We make microscope accessories and sell them through dealers to cell biology laboratories. We need a three-axis hydraulic joystick micromanipulator for microinjection: a hand-worked control unit on the bench, joined by oil lines to a drive unit on the microscope.

1. The knobs move the pipette 20 mm along each of three square axes, with coarse and fine control. The tip follows the hand at up to 4 mm/s.
2. Fine settings can be read to 5 micrometres.
3. The joystick moves the tip in the level plane by 2 mm at most, adjustable down to 0.4 mm, and adds to the knob settings. Height can be changed without letting go of it.
4. The drive unit fits our adapter, whose two M3 screws, 6 mm apart, come through from behind. At most 350 g may hang there. The whole set should weigh 1.45 kg.
5. It carries a 4 mm holder for 1 mm glass, or another tool on an 8 mm bar. The holder can be aimed and locked. Changing a pipette puts 10 N on the holder's nose, and the aim must survive that.
6. The control unit stands on a steel plate, held without screws, within 100 mm wide, 210 mm deep and 210 mm high. Its height adjusts by at least 10 mm.
7. A hand's full force of 50 N on a thimble does no damage.
8. The oil side is rated at 3 bar, with at least 0.8 m of line between the units. Rooms are at 18 to 30 °C. No electricity or air.
9. Dealers can bleed and refill it with hand tools.
10. 200 sets a year, at a works cost of 1,500 euros or less. Processes and suppliers are open.

# The design

**What the hand and the oil ask for**

1. *Load cases.* There are four: 3 bar in a line, 10 N on the holder's nose, 50 N on a thimble, and the slide coming back at 4 mm/s. The last is easily missed, because oil pushes but cannot be relied on to pull.

2. *One cylinder size, one to one.* A rolling diaphragm of 15 mm bore on a 12 mm piston works at 13.5 mm effective diameter, so 143 mm² and 43 N at 3 bar. A piston with a sliding seal is cheaper, but it sticks and then jumps, which spoils steps of a few micrometres. The crown works to both sides of the clamped rim, from 11 mm inside the cap to 11 mm outside it, so a diaphragm only 15 mm high gives 22 mm: 20 for the knobs and 2 for the stick.

**Coarse, fine and stick in one oil line**

3. *Two screws, one inside the other.* A single 0.5 mm screw needs 40 turns for 20 mm. A single 2 mm screw makes 4 micrometres only 0.17 mm at the rim of a 27 mm thimble. So a brass M14 x 0.5 screw carries the thimble (5 mm in 10 turns), and an 8 x 2 screw inside it carries the coarse knob (15 mm in 7.5 turns). The thimble has 125 divisions: 0.5/125 = 4 micrometres. Oil pressure keeps the threads on one flank, which saves split nuts.

4. *Knobs move pistons, the stick moves cylinders.* Extra stick cylinders teed into the X and Y lines would add diaphragms, ports and oil. Instead, the two barrel cylinders ride on ball-guided sliders and shift 1 mm each way. A bell crank turns the stick's sideways motion fore and aft for the left barrel.

5. *Adjustable throw.* The lever turns on a 16 mm ball. A small ball in its bore sits 3.7 mm above the centre: 3.7 x tan 15° = 1 mm each way. A knurled ring lifts the pivot 3 mm in six turns, leaving 0.7 mm and a total throw of 0.4 mm. Acetal liners, pressed on the ball through an O-ring, give the stick its drag.

6. *Height knob at the foot of the stick.* The Z cylinder is bored into the lever itself, so the hand's torque passes no oil joint. At the 15° stop, 50 N at the thimble's lower end bends the 7 mm stem pilot: 50 x 86 / 33 = 130 MPa, before its two dog seats are counted. 303 yields at about 240 MPa, so the plain pilot takes that; the stress at the seats must be worked out.

7. *A narrow head.* Barrels 62 mm apart with 27 mm thimbles leave 35 mm for fingers and stay inside 100 mm. The column has a captive lifting nut with 12 mm of travel and a clamp screw. Its post and foot are aluminium, hard-anodised and greased so that they don't gall on each other or in the sleeve's thread. A bought magnetic base holds the steel plate.

**Three slides that must come back**

8. *Ball guides, not dovetails.* A dovetail's friction would eat the return force. One slide design serves all three axes, with bought size 5 guides and 19 mm blocks. Tongues, grooves and two dowels set the axes square without adjustment.

9. *Force on each axis.*
   - X and Y: the spring gives 0.48 N/mm x 12 mm = 5.8 N when retracted. At 4 mm/s the oil takes about 2.8 N and the work 0.5 N. Fully out, the spring pulls 16.6 N against the oil's 43 N.
   - Z: the stack weighs about 2.5 N. A 0.91 N/mm spring gives 13.4 N at the top, enough for the stack and a 10 N touch. It reaches 33.0 N at the lower stop, where pushing up with 10 N makes (33.0 - 2.5 + 10) N / 143 mm² = 0.283 N/mm², or 2.8 bar. A 1.11 N/mm spring would reach 40.1 N there and make 3.3 bar, over the rating.

10. *Room for warm oil.* Each line holds about 6 mL. Warming by 12 K moves the slide 6,000 x 0.0008 x 12 / 143 = 0.40 mm. The slide has at least 0.5 mm beyond its working travel at the extended end, which covers that. At the retracted end X and Y have only 0.2 mm, which 6 K of cooling uses up, so the charge is set in a room at 18 to 22 °C: 4 K takes 0.13 mm.

**Aiming a pipette and keeping the aim**

11. *Cones for swivel and tilt.* Flat friction faces of this size hold too little. A 20° cone multiplies the grip by 1/sin 10°, almost six, and still releases. Washers keyed to the shafts stop a slip from unscrewing the nuts. With 20 N at each side of the screw's head and friction of 0.15:

| Lock | Needed from 10 N | Holds |
|---|---|---|
| Roll on the 8 mm bar, slit clamp | 1.04 N m, holder pointing down | 1.2 N m |
| Swivel cone | 0.92 N m | 1.65 N m |
| Tilt cone | 0.89 N m | 1.4 N m |

**Getting the air out**

12. *Conical chamber roofs.* Oil enters beside the apex and leaves through it, so with the cap turned up it sweeps the air out. Hollow bleed screws need only a hexagon key and a syringe. Three nylon tubes, 2.5 x 1.5 mm and 0.9 m long, are gathered in an eye on the post.

**Making 200 sets a year**

13. *No tooling.* Die casting cannot repay its dies at this volume, so pieces come from bar and plate.
   - Milled 6061: head plate, brackets, X, Y and drive sliders, arm, link plate, joint column, cradle.
   - Turned 6061: thimbles, knobs, lever, caps, bonnets, sleeve, post, foot. Turning leaves bores and threads concentric in one chucking.
   - Turned brass: fine screws, which run in stainless nuts, plus thumbscrews.
   - Turned stainless: coarse screws, spindle, pivot ball. The master pistons are hardened 420, ground where they slide and where the thrust ball bears.
   - Coiled: springs.
   - Bought: base, ball guides, diaphragms, barb fittings, O-rings, standard pins and screws.

**Assembly and service**

14. *Order.*
   1. Base, foot, post, sleeve, arm.
   2. Guides, sliders and bell crank on the head plate; then the barrels.
   3. Barrel cylinders, shut on the bench, slipped in from the rear and locked by one dog screw each.
   4. Head cover; ball, liners and rings; the lever with its Z cylinder; then the whole head goes on the arm.
   5. Drive slides with guides and springs, then their cylinders, bracket and joint.
   6. Tubes, filling, and setting the charge with a feeler at the slide's stop: 0.2 mm on X and Y, 1.2 mm on Z, which has no stick travel.

   For service, a barrel or slide cylinder comes out whole when its dog screws are eased.

**Check against the brief**

| Need | Verdict |
|---|---|
| 20 mm an axis | Met: 15 + 5 mm |
| 4 mm/s | To be tested; about 2.5 N of return force to spare on X and Y |
| Read to 5 micrometres | Met: 4 |
| Stick 2 to 0.4 mm, adding to the knobs; height from the stick | Met |
| Adapter, 8 mm bar, 4 mm holder, 1 mm glass | Met: two M3 threads 6 mm apart, an 8 mm seat, a 4 mm holder and a 1.2 mm bore for the glass |
| 350 g on the microscope | To be tested; about 290 g estimated |
| Set 1.45 kg | Not shown yet: about 1.40 kg estimated, only 0.05 kg under, so the set must be weighed. The aluminium post and foot weigh 0.12 kg; in steel and brass they would weigh 0.37 kg and bring the set to 1.65. With the 0.31 kg base gone as well, 1.45 - (1.40 - 0.31) = 0.36 kg is left for the footplate and relief valves asked for below, which must then be counted |
| Aim survives 10 N | Locks met by calculation. Missed for an outward pull on X or Y over the first 9 mm of travel, where the spring holds only 5.8 to 10 N. X and Y need stronger springs, with at least 10 N retracted and at most 31 N fully out (31 + 10 = 41 N, under 43). At the present stretch 31 N out means 31 x 5.8 / 16.6 = 10.8 N retracted, so little is left for tolerance; that, their wire and room, and the guides' load must be worked out |
| 100 x 210 x 210 mm | Met: 90 x 189 x 190 with knobs out and column up |
| Held without screws; 10 mm of height | Holding not shown even in normal use: stick drag and oil ask (0.4 + 0.08) N m / 81 mm = 5.9 N at the thimble's middle, and sideways that puts 0.6 N m on the base against 0.7. The footplate must cure this; see the tipping and turning below. Height met: 12 mm |
| 50 N without damage | Missed on a barrel: pressed down or pushed in at its end, the base tips first; pushed sideways, there or on the lever, it turns on its plate. Lever to be worked out at its dog seats and tested, with about 130 MPa in the stem before them |
| 3 bar | Met in normal use by calculation: about 2.2 bar at most in running, and 2.8 bar when 10 N pushes up with Z fully down. At the top 13.4 - 2.5 = 10.9 N is left for the 10 N touch. The lift spring may stray by only 6% either way, so the stack must be weighed before springs are ordered. Forcing a blocked slide can still pass 3 bar, as said below |
| 0.8 m of line; no supply | No supply: met. Line missed: of the Y tube's 0.9 m from port to port, about 0.07 m leads to the eye, 0.08 m goes round the post and 0.1 m lies along the drive unit, which leaves 0.65 m. The tubes must be about 0.2 m longer, and the oil's drag and expansion worked out for that |
| 18 to 30 °C | Slide room met if the charge is set at 18 to 22 °C; drift remains |
| Bleeding with hand tools | Met |
| 1,500 euros | Not costed; parts and assembly must be priced before release. One slide design, one diaphragm, bought guides and no dies serve it |

Weak spots, of which the first and last must be cured:
- There is no relief valve, so a blocked slide must not be forced. Each line must get one at the control unit, still shut at 3 bar, because a pipette change can make 2.9 with the stronger X and Y springs, and open by 4, into a vented chamber for the 143 mm² x 22 mm = 3.1 mL of a full travel with the stick's. Its room and tightness have to be worked out, and the line proved at 4 bar.
- Oil expansion moves the tip by about 34 micrometres per kelvin, so the room must settle before fine work.
- The slides should give about 0.04 mm per newton at the nose, still to be tested.
- Pressing down on the outer end of a barrel thimble with 50 N makes 50 x 131 mm = 6.6 N m, plus the overhanging head. The magnet holds 320 N x 18 mm = 5.8 N m, so the base tips before the full 50 N is reached. Pushing in along the barrel with the column up makes 50 N x 176 mm = 8.8 N m and tips it backward. A sideways push at the barrel's outer end turns the base on its plate at about 5 N, and one on the lever, 103 mm out, at about 7 N, because friction of 0.15 holds only 320 N x 0.15 x 14 mm = 0.7 N m. The base must give way to a footplate that reaches forward under the barrels, with magnets near its corners; their pull must be worked out for 50 N down, up, sideways and along the barrels, and for taking the unit off its plate by hand. The footplate must be thin under the height knob, which comes down to 13 mm above the bench, and carry the column on a pedestal at its present height.

The model that follows doesn't have the footplate, the relief valves, the stronger X and Y springs or the longer tubes yet. It can't be released until it has all four.

design.py (build123d, millimetres) builds the pieces and their assembly, and ends with product, the parts list, where each made piece names the folder of its shop programs. Its other words: bodies: what moves as one, the first standing still; joins: how the copies of a body hold; joints: a tree, each at 0 in the pose drawn; stops: copies that meet at the end of a range; loops: pins that close a linkage; couples: gears, screws, belts and cables; followers: pushed along until they touch; springs: their two ends; cables: drawn only; order: each copy with the way it comes from, and how far; show: about six seconds of the product at work; stands: false if it is held, hung or bolted down; mounted: what a wall, door or bench holds; along: threaded on before the wire is fixed; slings: cloth or cord fast to two bodies; yearly: how many are made in a year; spec: the ratings, loads, sizes and flows of such a product; drives: what moves each axis; tools: tool points with their payload. Part 1 of 4:

FILE: design.py
"""Three-axis oil-hydraulic joystick micromanipulator: control unit, three oil lines and drive unit.

Each knob set pushes a piston: the silver thimble 0.5 mm a turn, the black knob 2 mm a turn. The joystick shifts the
X and Y cylinders against their pistons, by 2 mm at most; the ratio ring turns that down to 0.4 mm. Oil carries the sum,
one to one, to a spring-returned slide of the drive unit.
"""
from math import cos, hypot, pi, radians, sin, tan
from typing import NamedTuple

from build123d import *


LEAD_IN, HEAD_CHAMFER = 0.3, 0.6
SLIP = 0.04  # on the diameter, off the shaft
PIN_PRESS, PRESS, RING_PRESS = 0.02, 0.03, 0.06  # ground pins to 3 mm, turned shanks of 4, rings about 20: twice the tolerance of shaft and hole
PITCH = {2: 0.4, 2.5: 0.45, 3: 0.5, 4: 0.7, 5: 0.8, 8: 1.25}
CLEAR = {2: 2.4, 2.5: 2.9, 3: 3.4}
SUNK_D = {2: 4.5, 2.5: 5.6}
RELIEF = 1.1  # behind a thread
LOOSE = 0.1  # on the diameter of a drilled seat
DOWEL_D, DOWEL_PLAY, DOWEL_OUT = 2, 0.02, 3  # m6 pins: pressed into an H7 hole, sliding in the mating piece
DOG = {2.5: (1.4, 0.75), 3: (1.9, 0.85)}  # the point of an ISO 4028 set screw: diameter, length
DOG_GROOVE_W, DOG_GROOVE_DEPTH, DOG_SINK = 1.5, 0.6, 0.35  # a dog stands in a groove, or in a hole with its shoulder sunk into the mouth
HOOK_HOLE = 1.5  # for a hook spanner or a tommy bar
SEAT_ANGLE = 20  # of the lapped cones that lock swivel and tilt: just too blunt to stick
POINT = tan(radians(31))  # a drill's point, height to radius
X, Y, Z = Vector(1, 0, 0), Vector(0, 1, 0), Vector(0, 0, 1)

# ---- Travel, in mm from the pose as drawn
FINE_PITCH, COARSE_PITCH = 0.5, 2
FINE_OUT, FINE_IN = 1, 4
COARSE_OUT, COARSE_IN = 5, 10
STICK, STICK_TILT = 1, 15
RETRACT, EXTEND = FINE_OUT + COARSE_OUT + STICK, FINE_IN + COARSE_IN + STICK
LIFT, LIFT_PITCH = 12, 1

# ---- Stand; foot, sleeve and post are measured up from the base's top
BASE_X, BASE_Y, BASE_H = 37, 36, 36
SWITCH_Z, SWITCH_ANGLE, ROTOR_D, FACEPLATE_T = 19, 45, 16, 2
FOOT_D, FOOT_H = 38, 5
STUD_D, STUD_L, STUD_OUT = 8, 20, 8  # the base's M8 thread
COLLAR_TOP, KEEP_Z, KEEP_D, KEEP_W = 13, 9, 23.2, 2.65
SPINDLE_D, SPINDLE_TOP, POST_DRILL, POST_REAMED = 16, 60, 15.75, 62
KEY_D, KEY_L, KEY_Z, KEYWAY_DEPTH = 3, 6, 19, 2
MAST_D, MAST_TOP, COLUMN_SCREW_Z, COLUMN_SCREW_ANGLE = 12, 90, 75.5, 110  # the column screw, behind the post, clamps it on the spindle's mast
SLEEVE_D, SLEEVE_TOP, SLEEVE_BAND = 32, 68, 13
LIFT_D, LIFT_L, LIFT_RELIEF = 26, 12, 2
POST_D, POST_TOP, POST_BORE_TOP = 24, 99, 90.5
SPIGOT_D, SPIGOT_L = 14, 8
EYE_Z, EYE_ANGLE, EYE_R, EYE_WIRE = 94.5, -30, 3.6, 1
ARM_Z = BASE_H + POST_TOP
ARM_W, ARM_H, ARM_REAR_H, ARM_FRONT_H, ARM_RIDGE, RIDGE_BLEND, ARM_BLEND = 24, 19, 10.5, 17, -20.5, 8, 1
ARM_STEP, ARM_END, TONGUE_H, WASHER_T = -61, -86, 9, 0.5
FLUTES, FLUTE_D, FLUTE_DEPTH = 30, 2.5, 0.45
SEAM_W, SEAM_DEPTH = 0.5, 0.2  # the line between the flutes and a plain band
DIMPLE_D = 1  # in the middle of a turned face

# ---- Head, measured from the joystick's axis at the top of the head plate
STICK_Y = -103
PLATE_T, PLATE_X, PLATE_FRONT, PLATE_REAR = 5, (-35, 26), -7, 34
HEAD_Z = ARM_Z + TONGUE_H + PLATE_T
BARREL_X, BARREL_Z = 31, 15
BRACKET_D, BRACKET_Y, BRACKET_T, BRACKET_TOE, BRACKET_EAR, BRACKET_FOOT_H = 28, 2, 4, -5, 14.5, 6  # the thimble stops 1 short of the toe
CARRIER_D, CARRIER_Y, CARRIER_T = 27, 7.4, 3.8
COVER_D, COVER_H, COVER_ROOM = 28, 14.5, (24, -8, 3, 12.2)  # room: width, front, end of the walls, height
GUIDE_X, GUIDE_Y, RAIL_SINK, RAIL_SPOT, PAD_T = 15, 19, 1.2, 0.7, 2.6
TWIN_Y, TWIN_PITCH, TAB_X, TAB_REAR = 24, 16.5, (12.7, 21), 42  # the Y slider's two blocks, and the plate's tab under their rail
CROSS_Z, CROSS_T = 0.3, 2.9
CRANK_X, CRANK_Y, CRANK_R, CRANK_TIP, CRANK_PIN_D, CRANK_SEAT_D, CRANK_SEAT_L = 3, 26, 8, 4, 3, 2.5, 4.5
ARM_SCREWS = [(x, y) for x in (-8, 8) for y in (20.5, 30.5)]

# ---- Ball guide, size 5 with a tapped rail: rail 5 x 3.7 with M2.5 through, block 12 x 16 or 12 x 19 with M2 x 1.5 deep, 6 high in all
RAIL_W, RAIL_H, RAIL_PITCH, SHORT_RAIL, TWIN_RAIL, LONG_RAIL = 5, 3.7, 15, 21, 35, 41
BLOCK_W, BLOCK_L, GUIDE_H, BLOCK_LIFT, BLOCK_HOLES, BLOCK_THREAD = 12, 16, 6, 1.5, (-4, 4), 1.5
# At rest a short block bears 840 N, and 1.3 N m in pitch or yaw; a long one 2.2 N m. With all lines wound in, the static safety is 6 on the Y slider's
# two short blocks, 3.3 on the X slider's long one, 2.8 on the cross slider's and over 2.5 on the Z slide's
LONG_BLOCK_L = 19
PAD_Z = GUIDE_H - RAIL_SINK
NOSE_Z = CROSS_Z + CROSS_T + GUIDE_H

# ---- Joystick, measured from the pivot ball's centre
PIVOT_Z = -16
BALL_D, BALL_FLAT, STEM_D, STEM_L, STEM_PILOT_D, STEM_PILOT_L = 16, 6.3, 8, 12, 7, 7
SMALL_BALL_D, BALL_OFFSET, STUD_NECK, STUD_COLLAR, STUD_SEAT_D = 5, 3.7, 10.8, 12.5, 4  # 3.7 x tan 15 = 1 mm each way
LINER_D, LINER_BORE, LINER_NEAR = 18, 12, 2.3
REBATE_D, REBATE_Z, LINER_FLOAT = 14, 5.4, 0.2  # squeezes a 1.5 cord to 1.1: 80 N on the ball, 0.4 N m of drag against 0.08
SOCKET_D, SOCKET_BOTTOM, SOCKET_SHOULDER, SOCKET_TOP, SOCKET_THREAD, SOCKET_PITCH = 24, -6.2, 2.4, 9, 23, 0.5
RATIO_LIFT = 3  # lifts the pivot toward the small ball: 23 : 1 at the thimble becomes 122 : 1
RATIO_D, RATIO_BOTTOM, RATIO_TOP = 30, -2.8, 5.8
BOSS_BAND_D, BOSS_NECK_D, BOSS_GROOVE_D, STUD_WAY_D = 29, 27, 25.8, 12  # the socket's guide under the head plate
RING_SCREW_Z, RING_SCREW_ANGLES, RATIO_SCREW_Z, RATIO_KEY_DEPTH = 4.1, (45, 205), 7.9, 0.8
TENSION_D, TENSION_TOP, TENSION_BOTTOM = 26, -3.2, -9
SPIN_PIN_D, SPIN_PIN_L, SPIN_PIN_END, SPIN_SLOT, SPIN_ROOM = 3, 5, 11, 4.6, 1.2  # the slot's flat floor rises toward the pin's tip as the lever tilts

# ---- Knob set, measured inward from the thimble's face
BARREL_FACE, LEVER_FACE = -148, 35
THIMBLE_D, THIMBLE_L, THIMBLE_BAND, THIMBLE_CONE, THIMBLE_TIP = 27, 35, 25.5, 30, 24
MOUTH_D, MOUTH_Z, MOUTH_RAMP = 23, 30.5, 1  # the thimble's mouth runs over the nut screw, and its ramp leads the drag ring in
TICKS, TICK_DEPTH, TICK_SHORT, TICK_LONG = 125, 0.12, 2.5, 4  # 4 micrometres a division
KNOB_D, KNOB_FACE, KNOB_SHOULDER, NECK_D, NECK_END, KNOB_FLUTES, KNOB_FLUTE_DEPTH = 22.5, -16, -10.3, 19, 5.3, 24, 0.3
RINGS, RING_W = (-9.3, -4.3, 0.7), 0.5  # the coarse scale, 5 mm a step
WEB_FRONT, WEB_REAR, CUP_D, SHANK_FLOOR = 15.5, 19, 14, -14.4
STOP_WASHER = 6.4, 12, 1.6  # nylon; the coarse knob's inward stop, at a radius too small to jam
FINE_D, FINE_NOSE_D, FINE_BORE, FINE_FRONT, FINE_STEP, FINE_FLANGE = 14, 12.5, 9.5, 2.5, 12, 30
COARSE_D, COARSE_SHANK_D, COARSE_FRONT, COARSE_END, THRUST_D = 8, 6, -14, 20, 3
NUT_D, NUT_HEAD, NUT_END, NUT_BORE, NUT_SINK, DRAG_Z = 19, 29, 39, 15.6, 0.75, 27
DRAG_W, DRAG_H, CATCH_W, CATCH_DEPTH = 1.5, 0.85, 2.15, 0.4  # room of a 1 mm O-ring; groove under a knob's set screw
HOUSING_D, HOUSING_SPIGOT_D, NUT_SCREW_Z, NUT_SCREW_ANGLE, INDEX = 22, 20.5, 36.5, -78, (33.5, 43)
PISTON_REAR, MASTER_STEM_D, FLANGE = 15, 5, 55.5
MASTER_RING_D, MASTER_SEAT_D, MASTER_RING_END = 23.5, 22, 59
BAND_D, BAND = 23, (51.5, 54.5)
TAPER, TAPER_D, LEVER_NECK_D = (63, 77), 17.5, 15.5
NECK_SCREW_DROP, NECK_SCREW_ANGLES, KNOB_TURNS = 3.5, (0, 90), (0, 0, -145)
RETAINER_THREAD, RETAINER_NOSE_D, RETAINER_SLOT = (40.8, 45), 18, (2.5, 1.2)
LEVER_SPOT, LEVER_VENT_Z, FILL_SLOPE, FILL_L, FILL_SINK = 9.3, 39.7, 25, 8.5, 0.9  # the Z cylinder in the lever, and its slanted filling port
NUT_FACE = WEB_REAR + FINE_IN
COARSE_SHOULDER = FINE_FRONT - COARSE_IN
CUP_FLOOR = COARSE_SHOULDER - STOP_WASHER[2]
BRACKET_FACE = STICK_Y + BRACKET_Y - BARREL_FACE
CARRIER_FACE = STICK_Y + CARRIER_Y - BARREL_FACE
LEVER_TOP = HEAD_Z + PIVOT_Z - STEM_L - LEVER_FACE

# ---- Cylinder, measured from the diaphragm's rim into the oil
# A rolling diaphragm is no higher than its bore, and works to both sides of its rim: the crown runs from 11 inside the cap to 11.5 outside,
# where the wall still lies 0.9 on the piston. 13.5 mm effective, 143 mm2, 2.9 mL in 20 mm
BORE_D, PISTON_D, SKIN_H, SKIN, EMPTY = 15, 12, 15, 0.35, 11
RIM_D, RIM_T, RIM_SEAT, CROWN_R, PISTON_HEAD = 17, 1, 0.8, 0.8, 13
CAP_D, CAP_L, PORT_Z = 18, 16, 13.6
CHAMBER_D, CHAMBER_L, ROOF_ANGLE, FEED_R = 14.25, 10.9, 140, 2.4  # oil comes in beside the roof's apex, and drives the air out through the apex
BONNET_D, BONNET_L, BONNET_FLANGE_D, BONNET_FLANGE_T = 17, 13.5, 18.4, 1.5
SLAVE_BONNET_L, SLAVE_BORE_L, SLAVE_THROAT_D, SLAVE_STEM_D = 18.2, 14, 13, 8
MASTER_CROWN, SLAVE_CROWN = EMPTY - EXTEND, EMPTY - RETRACT
UNION_D, UNION_PITCH, RING_GRIP, SLAVE_RING_D = 19, 0.5, 3.5, 21
BOSS_D, BOSS_L, TUBE_NUT_D, TUBE_NUT_L = 4.5, 4, 6, 11
NIPPLE_D, NIPPLE_L, BARB_D, BARB_L = 1.7, 4.5, 2.1, 2.5
TUBE_D, OIL_D, GALLERY_D = 2.5, 1, 1.5  # nylon tube 2.5 x 1.5
GLAND_PITCH, GLAND_L, GLAND_D = 0.5, 5.9, 2.6  # clamps the tube's wall all along the barb, by a third at its edge
BARB_TIP = 6  # of the bought fitting
BLEED_CAP = (4.4, 4.5), (5.5, 4.5)  # neck and head: diameter, height
PORT_THREAD, PORT_CORE, SPOT_D, SPOT_DEPTH = 4, 4.8, 4.6, 0.4
BLEED_L, LONG_BLEED_L, BLEED_TIP, BLEED_CROSS, BLEED_KEY = 5.2, 10.2, (2.2, 2), (0.8, 1.4), (1.5, 1.8)  # from the seat; tip, cross hole and hexagon: size, height
BLEED_SEAT = PORT_CORE + (3 - PITCH[3] - OIL_D) / 2 * POINT

# ---- Drive slide: z along the travel, 13.8 behind the diaphragm's rim, y toward the guide, x toward the spring
RIM_Z, LUG_HALF, LUG_BACK, OUTER_NEAR, OUTER_L, OUTER_FLOOR, GUIDE_SEAT = 13.8, 10.5, 11.5, 16.3, 16, 8.7, 11.3
WALL_X, WALL_Y, TAIL_Y, LIP_Y = (8.4, 12.4), 24.2, 15.5, 14
RAIL_X, BAR_X, BAR_T, DATUM_H, DATUM_GAP = -3.2, (-9.2, -0.1), 3.3, 1, 6  # the rail lies against a datum edge on the bar
RIB_X, RIB_T, RIB_END, BAR_TAPER_END, RAIL_SHIFT = -6.4, 3.2, 11, 14, 3  # a rib backs the bar wherever it overhangs the block, and the rail's last screw stands close to the end plate
END_PLATE_T, NOSE_R, EAR_X, EAR_Y = 4.5, 4.5, 10.8, (10.4, 15.7)
STAGE_HOLES, STAGE_Y, STAGE_AT = (-7.5, 7.5), 12.6, 18.3  # the screws from one stage to the next: on the end plate, and on the outer slider
TONGUE_W, TONGUE_T = 5, 1  # each stage sits square on the last by a tongue and groove
KEY_WAY_D, CYLINDER_SCREW_Z, SLIDE_COVER_T, SLIDE_COVER_TOP = 5.1, 29.8, 2.5, 43
COVER_SCREW_Z, COVER_RIB_R, COVER_RIB_H, COVER_RIB_BLEND = 29, 4.5, 1.6, 2  # the slide cover's upper screws, and the round rib down its middle
# Springs of music wire with half loops and no initial tension: diameter, wire, coils, free length over the loops. The loops may take 75% of the wire's strength.
# X and Y: 0.48 N/mm, 5.7 to 16.6 N against the oil's 2.8 at 4 mm/s and the work's 0.5; 1450 MPa in the loops, 63%.
# Z: 0.91 N/mm, 13.4 N at the knobs' top against the stack's 2.5 and a touch of 10, and 33.0 N at its stop; 1550 MPa in the loops, 70%
RETURN_SPRING, LIFT_SPRING, SPRING_Y = (7.2, 0.75, 25, 27.8), (7.8, 0.95, 28.25, 36.1), 19.9
TAIL_END, ANCHOR_Z, LIFT_ANCHOR_Z, ANCHOR_D, ANCHOR_L, ANCHOR_NECK, ANCHOR_NECK_D = -4.5, -2, -11.5, 2.5, 9.5, (1.1, 2.2), 1.6
OVERRUN_IN, OVERRUN_OUT = 0.2, 0.5  # the knobs stop before the slide does, also with the oil 15 K warmer
OUTER_FAR = OUTER_NEAR + OUTER_L
BAR_Y, SPRING_X = GUIDE_SEAT + GUIDE_H, (BAR_X[1] + WALL_X[0]) / 2
END_PLATE = OUTER_FAR + RETRACT + OVERRUN_IN
SLIDE_END = END_PLATE + END_PLATE_T
STOP_LUG = OUTER_FAR - LONG_BLOCK_L - EXTEND - OVERRUN_OUT
HOOK_Z = END_PLATE + END_PLATE_T / 2

# ---- Drive unit, measured as its Z slide
DRIVE_AT, DRIVE_YAW = (-224.5, -75, 97), 66
LINK_T, X_START, STAGE_Z = 3, -30.5, 17
X_Y = WALL_Y + LINK_T + LUG_BACK
Y_X, Y_START = X_START + SLIDE_END + LUG_BACK, X_Y + STAGE_Y + STAGE_AT
MOUNT_X, MOUNT_Y, MOUNT_TOP, MOUNT_FOOT_T = (6.5, 15.5), (19, 27.5), 63, 4
HANGER_T, HANGER_STEP, HANGER_Z, HANGER_END, HANGER_SCREWS = 3.5, 1.5, (52.5, 62), 43.5, (54.8, 59.7)  # 1.5 over the seat screw with the Z slide at its upper stop
ADAPTER_SCREWS = 34, 40  # M3, through the microscope's adapter from behind
JOINT_X, JOINT_Y, JOINT_Z, JOINT_ROLL = 30.2, -3, 24.5, 6
SEAT_HALF, SEAT_L, SCREW_WALL = 6, 8, 4.2
SEAT_REAR = Y_START - SLIDE_END
PORT_ANGLES = (0, 225, 135)  # X, Y, Z

# ---- Universal joint, measured from the column's centre at the disc screw's height
JOINT_BAR_D, BAR_DROP, BAR_FLAT = 8, 7, (6, 1)
COLUMN_W, COLUMN_BOTTOM, COLUMN_TOP, COLUMN_FOOT = 8, -18, 15.5, (10, 8)
JOINT_BOSS, SLIT = (12.6, 12, (-BAR_DROP - 6, 3.2)), 1.5  # width, rear face, bottom and top
JOINT_CAP_D, JOINT_CAP_T, JOINT_HUB_D, JOINT_HUB_H, JOINT_CAP_SCREWS = 16, 4, 10, 2.2, (-5.5, 5.5)
LOCK_KNOB_D, LOCK_KNOB_H, LOCK_SKIRT_D, LOCK_SKIRT_H, LOCK_FLUTES = 14, 16.5, 11, 5, 12
SWIVEL_D, SWIVEL_HEAD_D, SWIVEL_HEAD_H, SWIVEL_TOP = 4, 9, 7.5, 31
SWIVEL_CONE, SWIVEL_FLATS, SWIVEL_THREAD, KEYED_WASHER_T, CONE_GAP = (8, 6, 6.8), 3, 3, 1.5, 0.3  # a seat: mouth, small end, depth
SWIVEL, TILT = 16, 25
TILT_STEM_D, TILT_REACH, TILT_STUD_L, TILT_SHANK_D, SPRING_WASHER_T = 5, 20, 6.5, 4, 1
TILT_CONE, TILT_RIM, TILT_BOSS_D, TILT_BOSS_Y, TILT_WASHER_D = (11.5, 10, 5.3), 0.8, 14, (2.4, 8), 7.5
STEM_Z = COLUMN_BOTTOM - SWIVEL_HEAD_H / 2
HUB_TOP = COLUMN_TOP + JOINT_CAP_T + JOINT_HUB_H
LOCK_KNOB_Z = HUB_TOP + KEYED_WASHER_T + SPRING_WASHER_T

# ---- Cradle, measured from the tilt axis at its seat face; x along the holder
CRADLE_X, CRADLE_Z, CRADLE_T, CRADLE_R, LEDGE_H = (-24.5, 5.2), (-4, 8.6), 5, 5.2, 2.6
HOLDER_D, HOLDER_BORE, HOLDER_Z = 4, 2, 5
HOLDER_FRONT, HOLDER_L, HOLDER_THREAD, NOSE_D, NOSE_L = -73, 126, 5, 5.5, 21
CLAMP_X, CLAMP_ENDS, CLAMP_T, SIDE_SCREW_X, STOP_X, STOP_D, STOP_W, STOP_OFFSET = -10.5, (-17, -5.5), 2, -22, 8.5, 8, 5.5, 1
CLAMP_PIN_X, CLAMP_PIN_L, CLAMP_LIFT = -14.9, 12, 3.5  # the holder lifts out from 2.4 on
PIN_RIDGE_D, PIN_RIDGE_W, CLAMP_PIN_OUT = 2.15, 0.3, 0.5  # the clamp pin is a grooved pin ISO 8745, driven in below the knurl of the screw's head
CLAMP_SPRING_D, CLAMP_SPRING_WIRE, CLAMP_SPRING_COILS, CLAMP_SPRING_FREE = 4.1, 0.4, 4, 8  # 4.4 N shut, 1.8 N as the holder comes free
# Thumbscrews: head diameter and height, neck diameter and length, thread and its length
CLAMP_SCREW, SIDE_SCREW = (6.5, 4.5, 3, 1, 3, 8.5), (8, 5.5, 3, 10, 3, 8)
LONG_CLAMP_SCREW = (*CLAMP_SCREW[:5], 10)  # right through the cradle, so that it keeps its thread with the clamp open
SEAT_SCREW, DISC_SCREW, COLUMN_SCREW = (13, 4, 4, 5.3, 4, 7), (13, 2.5, 5.5, 1.2, 3, 12), (12, 4, 3.1, RELIEF, 4, 6)
TILT_NUT = (4.8, 13), (8.5, 4)  # neck and head: diameter, height


# ======================================================================== Features


class Bore(NamedTuple):
    """A hole: plain, tapped, reamed or flat-bottomed. core is the drilled depth of a blind hole, sink its countersink."""
    at: tuple
    along: Vector
    d: float
    depth: float
    kind: str = "drill"
    core: float = 0
    sink: float = 0

    @property
    def drill(self):
        return round({"tap": self.d - PITCH.get(self.d, 0), "ream": self.d - 0.2}.get(self.kind, self.d) * 20) / 20


def section(*corners):
    """The half section of a turned shape, through corners (diameter, z) or (diameter, z, chamfer)."""
    spots = [Vector(c[0] / 2, c[1]) for c in corners]
    points = []
    for k, (corner, spot) in enumerate(zip(corners, spots)):
        beside = (spots[k - 1], spots[(k + 1) % len(spots)])
        points += [spot + (other - spot).normalized() * corner[2] for other in beside] if len(corner) > 2 else [spot]
    with BuildSketch(Plane.XZ) as sketch:
        Polygon(*points, align=None)
    return sketch.sketch


def groove(d, root, ends):
    """The corners of a square groove in a turned face of diameter d."""
    return (d, ends[0]), (root, ends[0]), (root, ends[1]), (d, ends[1])


def cut(bores):
    """Sinks these holes into the part being built."""
    for b in bores:
        mouth = [(b.sink + 0.04, 0.02), (b.d, (b.d - b.sink) / 2)] if b.sink else [(b.d, 0.02)]
        floor = [(b.drill, -b.depth)] * (b.core > b.depth) + [(b.drill, -b.core)] * (b.core > b.depth) + [(0, -b.core - b.drill / 2 * POINT)] if b.core else [(0, -b.depth)]
        cutter = Solid.revolve(section((0, 0.02), *mouth, (b.d, -b.depth), *floor).face(), 360, Axis.Z)
        add(facing(b.at, -b.along) * cutter, mode=Mode.SUBTRACT)


def block(x, y, z, mode=Mode.ADD):
    """A box between the pairs x, y and z."""
    with Locations((min(x), min(y), min(z))):
        Box(*(abs(b - a) for a, b in (x, y, z)), align=Align.MIN, mode=mode)


def flute(d, start, end):
    """The cutter of one round-ended flute in a cylinder of diameter d."""
    r = d / 2 - FLUTE_DEPTH + FLUTE_D / 2
    with BuildPart() as cutter:
        with BuildSketch(Plane.XZ):
            with Locations((0, (start + end) / 2)):
                SlotCenterToCenter(end - start, FLUTE_D, rotation=90)
            split(bisect_by=Plane.YZ)
        revolve(axis=Axis.Z)
    return Pos(r, 0, 0) * cutter.part


def engraved(start, end):
    """The cutter of one engraved line between two points (radius, z) of a turned face."""
    a, b = Vector(start[0], 0, start[1]), Vector(end[0], 0, end[1])
    with BuildPart() as cutter:
        with BuildSketch(Plane(a, x_dir=Y, z_dir=b - a)):
            Polygon((0, TICK_DEPTH), (-1.5 * TICK_DEPTH, -0.5 * TICK_DEPTH), (1.5 * TICK_DEPTH, -0.5 * TICK_DEPTH), align=None)
        extrude(amount=(b - a).length)
    return cutter.part


def facing(at, way):
    return Location(Plane(at, z_dir=way))


def radial(angle):
    return Vector(cos(radians(angle)), sin(radians(angle)), 0)


def half(width):
    return -width / 2, width / 2


def cross_hole(angle, outer_d, z, *sizes, **more):
    """A hole toward the axis, from a turned face of this diameter."""
    return Bore(tuple(radial(angle) * outer_d / 2 + Z * z), -radial(angle), *sizes, **more)


def dog_seat(angle, shaft_d, z, d, depth, core=0, sunk=DOG_SINK):
    """The hole in a shaft that takes the point of a set screw of size d."""
    return cross_hole(angle, shaft_d, z, DOG[d][0] + LOOSE, depth, core=core, sink=DOG[d][0] + 2 * sunk)


def dog_groove(d, z):
    return groove(d, d - 2 * DOG_GROOVE_DEPTH, [z + w for w in half(DOG_GROOVE_W)])


def seam(d, z):
    return groove(d, d - 2 * SEAM_DEPTH, (z, z + SEAM_W))


def cone_depth(seat):
    """The length of a locking cone, from its seat's mouth to its small end."""
    return (seat[0] - seat[1]) / 2 / tan(radians(SEAT_ANGLE / 2))


def cone_root(seat):
    """The diameter of a locking cone at its shoulder, just outside its seat."""
    return seat[0] + 2 * CONE_GAP * tan(radians(SEAT_ANGLE / 2))


def cone_seat(at, way, seat):
    """Sinks a locking cone's seat into the part being built; way points out of it."""
    mouth_d, end_d, depth = seat
    add(facing(at, way) * Solid.revolve(section((0, 0), (mouth_d, 0), (end_d, -cone_depth(seat)), (end_d, -depth), (0, -depth)).face(), 360, Axis.Z), mode=Mode.SUBTRACT)


def thread(male, d, pitch, start, end):
    ends = [(0, 0, e) if isinstance(e, (int, float)) else tuple(e) for e in (start, end)]
    return {"male": male, "d": d, "pitch": pitch, "from": ends[0], "to": ends[1]}


def threads_of(bores):
    return [thread(False, b.d, PITCH[b.d], b.at, Vector(b.at) + b.along * b.depth) for b in bores if b.kind == "tap"]


# ======================================================================== Stand


def make_base_body():
    with BuildPart() as body:
        block(half(BASE_X), half(BASE_Y), (0, BASE_H))
        chamfer(body.edges(), 0.5)
        cut([Bore((BASE_X / 2, 0, SWITCH_Z), -X, ROTOR_D + 0.2, BASE_X - 3), Bore((0, 0, BASE_H), -Z, STUD_D, STUD_OUT + 0.5)])
    return body.part


def make_base_plate():
    with BuildPart() as plate:
        with BuildSketch():
            RectangleRounded(BASE_Y - 1, BASE_H - 6, 1.5)
            Circle(4.05, mode=Mode.SUBTRACT)
        extrude(amount=FACEPLATE_T)
    return plate.part


def make_base_switch():
    """Magnet rotor, shaft and wing knob."""
    hub = FACEPLATE_T + 0.1
    with BuildPart() as switch:
        revolve(section((0, 3.1 - BASE_X), (ROTOR_D, 3.1 - BASE_X), (ROTOR_D, -0.1), (8, -0.1), (8, hub), (18, hub), (17, hub + 3), (0, hub + 3)), Axis.Z)
        for z, length, width in ((hub + 0.5, 25, 9), (hub + 8.5, 23, 6.5)):
            with BuildSketch(Plane.XY.offset(z)):
                RectangleRounded(length, width, 2)
        loft()
    return switch.part


KEYWAY = (KEY_Z, KEY_Z + LIFT, KEY_D + SLIP)
KEEP = [KEEP_Z + z for z in half(KEEP_W)]
STUD_TAP = Bore((0, 0, 0), Z, STUD_D, STUD_L - STUD_OUT + 2, "tap", STUD_L - STUD_OUT + 4.5)


def make_foot():
    with BuildPart() as foot:
        revolve(section((0, 0), (FOOT_D, 0), (FOOT_D, 1), (SLEEVE_D, FOOT_H), (LIFT_D + 0.2, FOOT_H),
                        (LIFT_D + 0.2, KEEP[0]), (KEEP_D, KEEP[0]), (KEEP_D, KEEP[1]), (LIFT_D + 0.2, KEEP[1]), (LIFT_D + 0.2, COLLAR_TOP, 0.5),
                        (SPINDLE_D - SLIP, COLLAR_TOP), (SPINDLE_D - SLIP, SPINDLE_TOP, 0.8), (MAST_D, SPINDLE_TOP), (MAST_D, MAST_TOP, 0.8), (0, MAST_TOP)), Axis.Z)
        with BuildSketch(Plane.XZ.offset(-SPINDLE_D / 2)):
            with Locations((0, KEY_Z + LIFT / 2)):
                SlotCenterToCenter(LIFT, KEYWAY[2], rotation=90)
        extrude(amount=KEYWAY_DEPTH, mode=Mode.SUBTRACT)
        cut([STUD_TAP])
    return foot.part


POST_BORES = [Bore((0, LIFT_D / 2, KEY_Z), -Y, KEY_D - PIN_PRESS, (LIFT_D - SPINDLE_D) / 2 + 0.5, "ream"),
              Bore(tuple(radial(EYE_ANGLE) * POST_D / 2 + Z * EYE_Z), -radial(EYE_ANGLE), 2.5, 5.5, "tap", 6.5),
              cross_hole(COLUMN_SCREW_ANGLE, POST_D, COLUMN_SCREW_Z, 4, (POST_D - POST_DRILL) / 2 + 0.4, "tap")]
POST_BOTTOM = COLLAR_TOP + 0.5


def make_post():
    top = POST_TOP + SPIGOT_L
    with BuildPart() as post:
        revolve(section((SPINDLE_D, POST_BOTTOM, 0.5), (LIFT_D, POST_BOTTOM, 0.7), (LIFT_D, POST_BOTTOM + LIFT_L, 0.7), (POST_D - SLIP, POST_BOTTOM + LIFT_L), (POST_D - SLIP, POST_TOP, LEAD_IN),
                        (SPIGOT_D - SLIP, POST_TOP), (SPIGOT_D - SLIP, top, 0.5), (0, top), (0, POST_BORE_TOP + POST_DRILL / 2 * POINT),
                        (POST_DRILL, POST_BORE_TOP), (POST_DRILL, POST_REAMED), (SPINDLE_D, POST_REAMED)), Axis.Z)
        cut(POST_BORES)
    return post.part


SLEEVE_BORES = [Bore(tuple(radial(a) * SLEEVE_D / 2 + Z * KEEP_Z), -radial(a), 2.5, 3.2, "tap") for a in (66, 174)]
SLEEVE_DIMPLE = Bore((SLEEVE_D / 2 - 1.25, 0, SLEEVE_TOP - 1.25), -(X + Z).normalized(), 1.5, 0.6, core=0.6)
SLEEVE_FLUTE = (FOOT_H - 1, SLEEVE_TOP - SLEEVE_BAND - 1)
LIFT_TOP = POST_BOTTOM + LIFT_L + LIFT + 1


def make_sleeve():
    with BuildPart() as sleeve:
        revolve(section((LIFT_D + 0.3, FOOT_H, LEAD_IN), (SLEEVE_D, FOOT_H), *seam(SLEEVE_D, SLEEVE_TOP - SLEEVE_BAND), (SLEEVE_D, SLEEVE_TOP, 2.5), (POST_D, SLEEVE_TOP, LEAD_IN),
                        (POST_D, LIFT_TOP + LIFT_RELIEF), (LIFT_D + 0.3, LIFT_TOP + LIFT_RELIEF), (LIFT_D + 0.3, LIFT_TOP), (LIFT_D, LIFT_TOP), (LIFT_D, POST_BOTTOM), (LIFT_D + 0.3, POST_BOTTOM)), Axis.Z)
        cutter = flute(SLEEVE_D, *SLEEVE_FLUTE)
        with PolarLocations(0, FLUTES):
            add(cutter, mode=Mode.SUBTRACT)
        cut([*SLEEVE_BORES, SLEEVE_DIMPLE])
    return sleeve.part


ARM_BORES = [Bore((x, y + STICK_Y, 0), Z, CLEAR[3], TONGUE_H) for x, y in ARM_SCREWS]
ARM_SET_SCREWS = [Bore(tuple(radial(a) * ARM_W / 2 + Z * SPIGOT_L / 2), -radial(a), 4, (ARM_W - SPIGOT_D) / 2 + 0.4, "tap") for a in (90, 180)]
ARM_SEAT = Bore((0, 0, 0), Z, SPIGOT_D, SPIGOT_L + 0.5, "flat", sink=SPIGOT_D + 1)


def make_arm():
    with BuildPart() as arm:
        with BuildSketch(Plane.YZ) as side:
            Polygon((ARM_W / 2, 0), (ARM_W / 2, ARM_REAR_H), (ARM_RIDGE, ARM_H), (ARM_STEP, ARM_FRONT_H), (ARM_STEP, TONGUE_H), (ARM_END, TONGUE_H), (ARM_END, 0), align=None)
            fillet(side.vertices().sort_by_distance((ARM_STEP, TONGUE_H, 0))[0], 5.2)
            fillet(side.vertices().sort_by_distance((ARM_RIDGE, ARM_H, 0))[0], RIDGE_BLEND)
        extrude(amount=ARM_W / 2, both=True)
        with BuildSketch():
            with Locations((0, ARM_END)):
                SlotCenterToCenter(-2 * ARM_END, ARM_W, rotation=90)
        extrude(amount=ARM_H, mode=Mode.INTERSECT)
        back = [face for face in arm.faces() if face.normal_at().Z > 0.9 and face.center().Y > ARM_STEP]
        fillet([edge for face in back for edge in face.edges() if abs(edge.center().X) > 1 or edge.center().Y > 0], ARM_BLEND)
        cut([ARM_SEAT, *ARM_BORES, *ARM_SET_SCREWS])
    return arm.part


def make_tube_eye():
    """z = 0 is the post's face."""
    with BuildPart() as eye:
        with Locations((0, 0, EYE_R + 1)):
            Torus(EYE_R, EYE_WIRE / 2, rotation=(90, 0, 0))
        revolve(section((0, -4), (2.5, -4, 0.3), (2.5, 0.2), (1.6, 1.3), (0, 1.3)), Axis.Z)
    return eye.part


# ======================================================================== Head

BRACKET_SCREWS = ((17.2, -2.5), (22, 3))  # from above, from below
BRACKET_DOWELS = ((23.3, -2.8), (16.8, 2.3))
COVER_SCREWS = [(x, -10.1) for x in (-3.3, 3.3)]
THREE_HOLES = (-RAIL_PITCH, 0, RAIL_PITCH)
RAIL_SCREWS = [*((-GUIDE_X, GUIDE_Y + y) for y in half(RAIL_PITCH)), *((GUIDE_X, TWIN_Y + y) for y in THREE_HOLES)]
RAIL_SEATS = [([x + w for w in half(RAIL_W + SLIP)], [y + w for w in half(length + 3.2)]) for x, y, length in ((-GUIDE_X, GUIDE_Y, SHORT_RAIL), (GUIDE_X, TWIN_Y, TWIN_RAIL))]
PLATE_BORES = [*(Bore((x, y, 0), -Z, 3, PLATE_T, "tap") for x, y in ARM_SCREWS),
               *(Bore((x, y, 0), -Z, 2.5, PLATE_T, "tap") for x, y in COVER_SCREWS),
               *(Bore((side * BRACKET_SCREWS[0][0], BRACKET_SCREWS[0][1], 0), -Z, 2.5, PLATE_T, "tap") for side in (-1, 1)),
               *(Bore((side * BRACKET_SCREWS[1][0], BRACKET_SCREWS[1][1], 0), -Z, CLEAR[2.5], PLATE_T) for side in (-1, 1)),
               *(Bore((x, y, -RAIL_SINK), -Z, CLEAR[2.5], PLATE_T - RAIL_SINK) for x, y in RAIL_SCREWS),
               Bore((CRANK_X, CRANK_Y, 0), -Z, CRANK_SEAT_D, PLATE_T, "ream"),
               Bore((0, 0, 0), -Z, STUD_WAY_D, PLATE_T)]
PLATE_DOWELS = [Bore((side * x, y, 0), -Z, DOWEL_D, PLATE_T, "ream") for side in (-1, 1) for x, y in BRACKET_DOWELS]
BOSS_END, BOSS_STEP = PIVOT_Z + SOCKET_SHOULDER + 0.05, PIVOT_Z + RATIO_TOP + 0.1
BOSS_GROOVE = [PIVOT_Z + RING_SCREW_Z + z for z in half(CATCH_W)]
SOCKET_SEAT = Bore((0, 0, BOSS_END), Z, SOCKET_D, PIVOT_Z + SOCKET_TOP + RATIO_LIFT - BOSS_END, sink=SOCKET_D + 2 * LEAD_IN)
RATIO_TAP = cross_hole(-90, BOSS_BAND_D, PIVOT_Z + RATIO_SCREW_Z, 3, (BOSS_BAND_D - SOCKET_D) / 2 + 0.2, "tap")
RAIL_SPOTS = [Bore((x, y, -PLATE_T), Z, 5, RAIL_SPOT, "flat") for x, y in RAIL_SCREWS]


def make_head_plate():
    """The boss under it guides the joystick's socket and holds the ratio ring captive."""
    left, right = PLATE_X
    with BuildPart() as plate:
        with BuildSketch() as plan:
            Polygon((left, PLATE_FRONT), (right, PLATE_FRONT), (right, 20), (TAB_X[1], TAB_REAR), (TAB_X[0], TAB_REAR),
                    (TAB_X[0], PLATE_REAR), (-19, PLATE_REAR), (left, 6), align=None)
            Circle(BOSS_BAND_D / 2)
            fillet([v for v in plan.vertices() if abs(v.Y - PLATE_FRONT) < 0.01 and abs(v.X) < BOSS_BAND_D / 2], 1.6)
        extrude(amount=-PLATE_T)
        revolve(section((0, BOSS_END), (BOSS_NECK_D, BOSS_END), *groove(BOSS_NECK_D, BOSS_GROOVE_D, BOSS_GROOVE), (BOSS_NECK_D, BOSS_STEP), (BOSS_BAND_D, BOSS_STEP), (BOSS_BAND_D, -PLATE_T), (0, -PLATE_T)), Axis.Z)
        for x, y in RAIL_SEATS:
            block(x, y, (-RAIL_SINK, 0), Mode.SUBTRACT)
        cut([SOCKET_SEAT, *PLATE_BORES, *PLATE_DOWELS, *RAIL_SPOTS, RATIO_TAP])
    return plate.part


def bracket_bores(side):
    (ax, ay), (bx, by) = BRACKET_SCREWS
    return [Bore((side * ax, ay, BRACKET_FOOT_H), -Z, CLEAR[2.5], BRACKET_FOOT_H), Bore((side * bx, by, 0), Z, 2.5, 3.8, "tap", 4.8),
            *(Bore((side * x, y, 0), Z, DOWEL_D + DOWEL_PLAY, DOWEL_OUT + 1, "ream", DOWEL_OUT + 1) for x, y in BRACKET_DOWELS)]


def housing_seat(side):
    return Bore((side * BARREL_X, BRACKET_Y, BARREL_Z), Y, HOUSING_SPIGOT_D, BRACKET_T, sink=HOUSING_SPIGOT_D + 2 * LEAD_IN)


def make_right_bracket():
    rear = BRACKET_Y + BRACKET_T
    with BuildPart() as bracket:
        with BuildSketch(Plane.XZ.offset(-rear)):
            with Locations((BARREL_X, BARREL_Z)):
                Circle(BRACKET_D / 2)
                Rectangle(BRACKET_D, BARREL_Z, align=(Align.CENTER, Align.MAX))
        extrude(amount=BRACKET_T)
        block((BRACKET_EAR, BARREL_X + BRACKET_D / 2), (BRACKET_TOE, rear), (0, BRACKET_FOOT_H))
        cut([Bore((BARREL_X, BRACKET_TOE, BARREL_Z), Y, HOUSING_D + 0.6, BRACKET_Y - BRACKET_TOE), housing_seat(1), *bracket_bores(1)])
    return bracket.part


def make_left_bracket():
    with BuildPart() as bracket:
        add(make_right_bracket())
        mirror(about=Plane.YZ, mode=Mode.REPLACE)
    return bracket.part


BLOCK_YS = {-1: [GUIDE_Y], 1: [TWIN_Y + y for y in half(TWIN_PITCH)]}  # under the left slider, and under the right one


def pad_bores(side):
    return [Bore((side * GUIDE_X + x, y, PAD_Z + PAD_T), -Z, CLEAR[2], PAD_T, sink=SUNK_D[2]) for y in BLOCK_YS[side] for x in BLOCK_HOLES]


def carrier(side):
    """What both joystick sliders share: a pad on the guide's block and a ring round the master cylinder."""
    with BuildSketch(Plane.XZ.offset(-CARRIER_Y)) as ring:
        with Locations((side * BARREL_X, BARREL_Z)):
            Circle(CARRIER_D / 2)
        Polygon((side * 14, PAD_Z), (side * BARREL_X, PAD_Z), (side * BARREL_X, NOSE_Z + PAD_T), (side * 14, NOSE_Z + PAD_T), align=None)
        with Locations((side * (BARREL_X + CARRIER_D / 4), BARREL_Z)):
            Rectangle(CARRIER_D / 2, CARRIER_D / 2, align=(Align.CENTER, Align.MAX))
        with Locations((side * BARREL_X, BARREL_Z)):
            Circle(MASTER_SEAT_D / 2, mode=Mode.SUBTRACT)
        fillet([v for v in ring.vertices() if abs(v.Y - NOSE_Z - PAD_T) < 0.01 and 15 < abs(v.X) < 20], 1.6)
    return ring.sketch


PAD_X = (GUIDE_X - BLOCK_W / 2, GUIDE_X + BLOCK_W / 2 + 0.8)
CARRIER_REAR = CARRIER_Y + CARRIER_T
NOSE_BORES = [Bore((0, y, NOSE_Z + PAD_T), -Z, CLEAR[2], PAD_T, sink=SUNK_D[2]) for y in BLOCK_HOLES]


def carrier_tap(side):
    """For the dog screw that holds the master cylinder."""
    return Bore((side * (BARREL_X + CARRIER_D / 2), CARRIER_Y + CARRIER_T / 2, BARREL_Z), -side * X, 2.5, (CARRIER_D - MASTER_SEAT_D) / 2 + 0.2, "tap")


def make_y_slider():
    """Carries the right cylinder, and the cross slider's guide under its nose. Its two blocks take the oil's couples as forces; inside the head."""
    with BuildPart() as slider:
        extrude(carrier(1), CARRIER_T, dir=Y)
        block((PAD_X[0], 15), (CARRIER_Y, CARRIER_REAR), (PAD_Z, NOSE_Z + PAD_T))
        block(PAD_X, (CARRIER_REAR, BLOCK_YS[1][-1] + 4), (PAD_Z, PAD_Z + PAD_T))
        with BuildSketch(Plane.XY.offset(NOSE_Z)):
            Polygon((-5, -6.8), (5, -6.8), (5, -1), (14, CARRIER_Y), (14, CARRIER_REAR), (2, CARRIER_REAR), (-5, 6.8), align=None)
        extrude(amount=PAD_T)
        cut([*pad_bores(1), *NOSE_BORES, carrier_tap(1)])
    return slider.part


FORK_W, FORK_WALL = CRANK_TIP + SLIP, 2
CRANK_OUT = CRANK_X - CRANK_R


def make_x_slider():
    """Carries the left cylinder; its fork takes the bell crank. Inside the head."""
    fork_y = [CRANK_Y + y for y in half(CRANK_TIP + 2 * FORK_WALL)]
    with BuildPart() as slider:
        extrude(carrier(-1), CARRIER_T, dir=Y)
        block((-PAD_X[1], -PAD_X[0]), (CARRIER_REAR, GUIDE_Y + 4), (PAD_Z, PAD_Z + PAD_T))
        block((-PAD_X[0] - 3, -PAD_X[0] + 0.3), fork_y, (PAD_Z, PAD_Z + PAD_T))
        block((-PAD_X[0] + 0.3, CRANK_OUT + 1.5), fork_y, (CROSS_Z, PAD_Z + PAD_T))
        with BuildSketch():
            with Locations((CRANK_OUT + 1.7, CRANK_Y)):
                SlotCenterToCenter(4, FORK_W)
        extrude(amount=PAD_Z + PAD_T, mode=Mode.SUBTRACT)
        cut([*pad_bores(-1), carrier_tap(-1)])
    return slider.part


CROSS_BORES = [*(Bore((x, 0, CROSS_Z), Z, CLEAR[2.5], CROSS_T, sink=SUNK_D[2.5]) for x in half(RAIL_PITCH)), Bore((0, 0, CROSS_Z), Z, STUD_SEAT_D, CROSS_T, "ream")]


def make_cross_slider():
    """Hangs under the Y slider's nose with the ball stud; its fork turns the bell crank."""
    end = CRANK_Y - CRANK_R + 2.3
    with BuildPart() as slider:
        with BuildSketch(Plane.XY.offset(CROSS_Z)):
            RectangleRounded(SHORT_RAIL, 8, 1)
            with Locations((CRANK_X, end / 2)):
                Rectangle(CRANK_TIP + 2 * FORK_WALL, end)
            with Locations((CRANK_X, end)):
                SlotCenterToCenter(7.4, FORK_W, rotation=90, mode=Mode.SUBTRACT)
        extrude(amount=CROSS_T)
        cut(CROSS_BORES)
    return slider.part


CRANK_BORES = [Bore((0, 0, CROSS_T), -Z, CRANK_PIN_D, CROSS_T, "ream")]


def make_bell_crank():
    """Two equal arms at right angles, with round tips."""
    with BuildPart() as crank:
        with BuildSketch():
            Circle(3)
            for angle in (180, 270):
                with Locations(radial(angle) * CRANK_R):
                    Circle(CRANK_TIP / 2)
                with Locations(radial(angle) * CRANK_R / 2):
                    Rectangle(CRANK_R, 2.6, rotation=angle)
        extrude(amount=CROSS_T)
        cut(CRANK_BORES)
    return crank.part


def make_crank_pin():
    top = CROSS_Z + CROSS_T + 0.1
    with BuildPart() as pin:
        revolve(section((0, -CRANK_SEAT_L), (CRANK_SEAT_D + PIN_PRESS, -CRANK_SEAT_L, LEAD_IN), (CRANK_SEAT_D + PIN_PRESS, 0), (CRANK_PIN_D - SLIP, 0),
                        (CRANK_PIN_D - SLIP, top), (5, top), (5, top + 1.2, LEAD_IN), (0, top + 1.2)), Axis.Z)
    return pin.part


COVER_BORES = [Bore((x, y, COVER_H), -Z, CLEAR[2.5], COVER_H, sink=SUNK_D[2.5]) for x, y in COVER_SCREWS]


def make_head_cover():
    width, front, wall_end, height = COVER_ROOM
    with BuildPart() as cover:
        revolve(section((0, 0), (COVER_D, 0, LEAD_IN), (COVER_D, COVER_H, 0.6), (DIMPLE_D, COVER_H), (0, COVER_H - DIMPLE_D / 2)), Axis.Z)
        with BuildSketch():
            with Locations((0, front)):
                RectangleRounded(width, COVER_D, 4.5, align=(Align.CENTER, Align.MIN))
            with Locations((0, wall_end)):
                Rectangle(2 * COVER_D, COVER_D, align=(Align.CENTER, Align.MIN))
        extrude(amount=height, mode=Mode.SUBTRACT)
        cut(COVER_BORES)
    return cover.part


# ======================================================================== Joystick

STUD_TOP = CROSS_Z - PIVOT_Z


def make_ball_stud():
    with BuildPart() as stud:
        revolve(section((0, BALL_OFFSET), (2.6, BALL_OFFSET), (2.6, STUD_NECK), (6, STUD_COLLAR), (6, STUD_TOP, 0.2), (STUD_SEAT_D + PRESS, STUD_TOP),
                        (STUD_SEAT_D + PRESS, STUD_TOP + CROSS_T - 0.1, LEAD_IN), (0, STUD_TOP + CROSS_T - 0.1)), Axis.Z)
        with Locations((0, 0, BALL_OFFSET)):
            Sphere((SMALL_BALL_D - SLIP) / 2)
    return stud.part


SPIN_FLOOR = SPIN_PIN_END - SPIN_PIN_L - SPIN_ROOM
BALL_SEAT = Bore((0, 0, BALL_FLAT), -Z, SMALL_BALL_D, 7, "ream", 8, SMALL_BALL_D + 3)

STEM_SEATS = [dog_seat(a, STEM_PILOT_D - SLIP, -STEM_L - NECK_SCREW_DROP, 3, 1.5, 1.5) for a in NECK_SCREW_ANGLES]


def make_pivot_ball():
    end = -STEM_L - STEM_PILOT_L
    with BuildPart() as ball:
        Sphere(BALL_D / 2)
        split(bisect_by=Plane.XY.offset(BALL_FLAT), keep=Keep.BOTTOM)
        revolve(section((0, 0), (0, end), (STEM_PILOT_D - SLIP, end, 0.5), (STEM_PILOT_D - SLIP, -STEM_L), (STEM_D, -STEM_L), (STEM_D, 0)), Axis.Z)
        cut([BALL_SEAT, *STEM_SEATS])
        with BuildSketch(Plane.XZ.offset(-SPIN_FLOOR)):
            SlotCenterToCenter(SPIN_SLOT, SPIN_PIN_D + LOOSE, rotation=90)
        extrude(amount=-BALL_D, mode=Mode.SUBTRACT)
    return ball.part


def make_liner():
    with BuildPart() as liner:
        revolve(section((LINER_BORE, LINER_NEAR), (LINER_D - 0.1, LINER_NEAR), (LINER_D - 0.1, REBATE_Z, LEAD_IN), (REBATE_D, REBATE_Z), (REBATE_D, BALL_FLAT), (LINER_BORE, BALL_FLAT)), Axis.Z)
        Sphere(BALL_D / 2, mode=Mode.SUBTRACT)
    return liner.part


SOCKET_BORES = [cross_hole(90, SOCKET_THREAD, 0, SPIN_PIN_D - PIN_PRESS, (SOCKET_THREAD - LINER_D) / 2 + 0.3, "ream")]
SOCKET_RELIEF = SOCKET_SHOULDER - 0.8
RATIO_KEYWAY = (RATIO_SCREW_Z - RATIO_LIFT, SOCKET_TOP, 3 + LOOSE)


def make_socket():
    """Slides in the head plate's boss, keyed and clamped by the ratio screw; ratio ring and tension ring share its thread."""
    root = SOCKET_THREAD - 0.8
    with BuildPart() as socket:
        revolve(section((LINER_D, SOCKET_BOTTOM, LEAD_IN), (SOCKET_THREAD, SOCKET_BOTTOM, 0.4), (SOCKET_THREAD, SOCKET_RELIEF), (root, SOCKET_RELIEF), (root, SOCKET_SHOULDER), (SOCKET_D - SLIP, SOCKET_SHOULDER),
                        (SOCKET_D - SLIP, SOCKET_TOP, LEAD_IN), (11.4, SOCKET_TOP), (11.4, BALL_FLAT), (LINER_D, BALL_FLAT)), Axis.Z)
        with BuildSketch(Plane.XZ.offset(SOCKET_D / 2)):
            with Locations((0, sum(RATIO_KEYWAY[:2]) / 2)):
                SlotCenterToCenter(RATIO_KEYWAY[1] - RATIO_KEYWAY[0], RATIO_KEYWAY[2], rotation=90)
        extrude(amount=-RATIO_KEY_DEPTH, mode=Mode.SUBTRACT)
        cut(SOCKET_BORES)
    return socket.part


RATIO_BORES = [cross_hole(a, RATIO_D, RING_SCREW_Z, 2, (RATIO_D - BOSS_NECK_D) / 2 + 0.1, "tap") for a in RING_SCREW_ANGLES]
RATIO_WEB = TENSION_TOP + RATIO_LIFT + 0.2


def make_ratio_ring():
    """A knurled, captive nut that lifts the socket; the tension ring rises into its skirt."""
    with BuildPart() as ring:
        revolve(section((TENSION_D + 0.4, RATIO_BOTTOM), (RATIO_D, RATIO_BOTTOM, 0.5), (RATIO_D, RATIO_TOP, LEAD_IN), (BOSS_NECK_D + LOOSE, RATIO_TOP, LEAD_IN), (BOSS_NECK_D + LOOSE, SOCKET_SHOULDER),
                        (SOCKET_THREAD, SOCKET_SHOULDER), (SOCKET_THREAD, RATIO_WEB), (TENSION_D + 0.4, RATIO_WEB)), Axis.Z)
        cut(RATIO_BORES)
    return ring.part


TENSION_FLOOR = -BALL_FLAT - LINER_FLOAT
TENSION_RELIEF = TENSION_FLOOR + RELIEF
STOP_CONE = [(2 * (STEM_D / 2 / cos(radians(STICK_TILT)) - z * tan(radians(STICK_TILT))) + 0.02, z) for z in (TENSION_FLOOR, TENSION_BOTTOM)]


def make_tension_ring():
    """A knurled cap nut on the socket: it presses the liners on the ball through an O-ring, and its cone stops the lever."""
    with BuildPart() as ring:
        revolve(section(*STOP_CONE, (TENSION_D, TENSION_BOTTOM, 0.4), (TENSION_D, TENSION_TOP, LEAD_IN), (SOCKET_THREAD, TENSION_TOP), (SOCKET_THREAD, TENSION_RELIEF),
                        (SOCKET_THREAD + 0.2, TENSION_RELIEF), (SOCKET_THREAD + 0.2, TENSION_FLOOR)), Axis.Z)
    return ring.part


# ======================================================================== Knob set

THIMBLE_SCREW_Z, KNOB_SCREW_Z = (WEB_FRONT + WEB_REAR) / 2, KNOB_FACE + 4
THIMBLE_CATCH, KNOB_CATCH = ([z + w for w in half(CATCH_W)] for z in (THIMBLE_SCREW_Z, KNOB_SCREW_Z))
THIMBLE_BORES = [Bore((0, THIMBLE_D / 2, THIMBLE_SCREW_Z), -Y, 2, (THIMBLE_D - FINE_NOSE_D) / 2 + 0.2, "tap")]
THIMBLE_FLUTE = (-1, THIMBLE_BAND - 1)


def tick(length):
    """Where a line of the scale starts on the thimble's cone, and where it leaves its edge: (radius, z)."""
    slope = (THIMBLE_D - THIMBLE_TIP) / 2 / (THIMBLE_L - THIMBLE_CONE)
    return [(THIMBLE_TIP / 2 + slope * back, THIMBLE_L - back) for back in (length, -0.2)]


def make_thimble():
    with BuildPart() as thimble:
        revolve(section((NECK_D + 0.2, 0, LEAD_IN), (THIMBLE_D, 0, 0.5), *seam(THIMBLE_D, THIMBLE_BAND), (THIMBLE_D, THIMBLE_CONE), (THIMBLE_TIP, THIMBLE_L), (MOUTH_D, THIMBLE_L), (MOUTH_D, MOUTH_Z),
                        (HOUSING_D + 0.2, MOUTH_Z - MOUTH_RAMP), (HOUSING_D + 0.2, WEB_REAR), (FINE_NOSE_D, WEB_REAR, 0.2), (FINE_NOSE_D, WEB_FRONT), (NECK_D + 0.2, WEB_FRONT)), Axis.Z)
        cutter, long, short = flute(THIMBLE_D, *THIMBLE_FLUTE), engraved(*tick(TICK_LONG)), engraved(*tick(TICK_SHORT))
        with PolarLocations(0, FLUTES):
            add(cutter, mode=Mode.SUBTRACT)
        add([Rot(0, 0, 360 * k / TICKS) * (short if k % 5 else long) for k in range(TICKS)], mode=Mode.SUBTRACT)
        cut(THIMBLE_BORES)
    return thimble.part


KNOB_BORES = [Bore((0, KNOB_D / 2, KNOB_SCREW_Z), -Y, 2, (KNOB_D - COARSE_SHANK_D) / 2 + 0.3, "tap")]


def scallops(d, count):
    """The flutes round a knob's rim, as a sketch."""
    with BuildSketch() as sketch:
        with PolarLocations(d / 2 - KNOB_FLUTE_DEPTH + FLUTE_D / 2, count, start_angle=180 / count):
            Circle(FLUTE_D / 2)
    return sketch.sketch


def make_coarse_knob():
    rings = [corner for z in RINGS for corner in groove(NECK_D, NECK_D - 0.4, (z, z + RING_W))]
    with BuildPart() as knob:
        revolve(section((0, KNOB_FACE + DIMPLE_D / 2), (DIMPLE_D, KNOB_FACE), (KNOB_D, KNOB_FACE, 1), (KNOB_D, KNOB_SHOULDER, LEAD_IN), (NECK_D, KNOB_SHOULDER), *rings, (NECK_D, NECK_END, LEAD_IN), (CUP_D, NECK_END, LEAD_IN),
                        (CUP_D, CUP_FLOOR), (COARSE_SHANK_D, CUP_FLOOR, LEAD_IN), (COARSE_SHANK_D, SHANK_FLOOR), (0, SHANK_FLOOR)), Axis.Z)
        extrude(Pos(0, 0, KNOB_FACE) * scallops(KNOB_D, KNOB_FLUTES), KNOB_SHOULDER - KNOB_FACE, mode=Mode.SUBTRACT)
        cut(KNOB_BORES)
    return knob.part


COARSE_HEAD = FINE_STEP + COARSE_OUT
COARSE_RELIEF = COARSE_HEAD - 3.15
COARSE_DRAG_Z = (COARSE_HEAD + COARSE_END) / 2
COARSE_GROOVE = [COARSE_DRAG_Z + z for z in half(DRAG_W)]
THRUST_Z = PISTON_REAR - THRUST_D / 2
THRUST_SEAT_D = THRUST_D + 0.05
THRUST_APEX = THRUST_Z - THRUST_D / 2 * hypot(1, POINT)
THRUST_FLOOR = THRUST_APEX + THRUST_SEAT_D / 2 * POINT
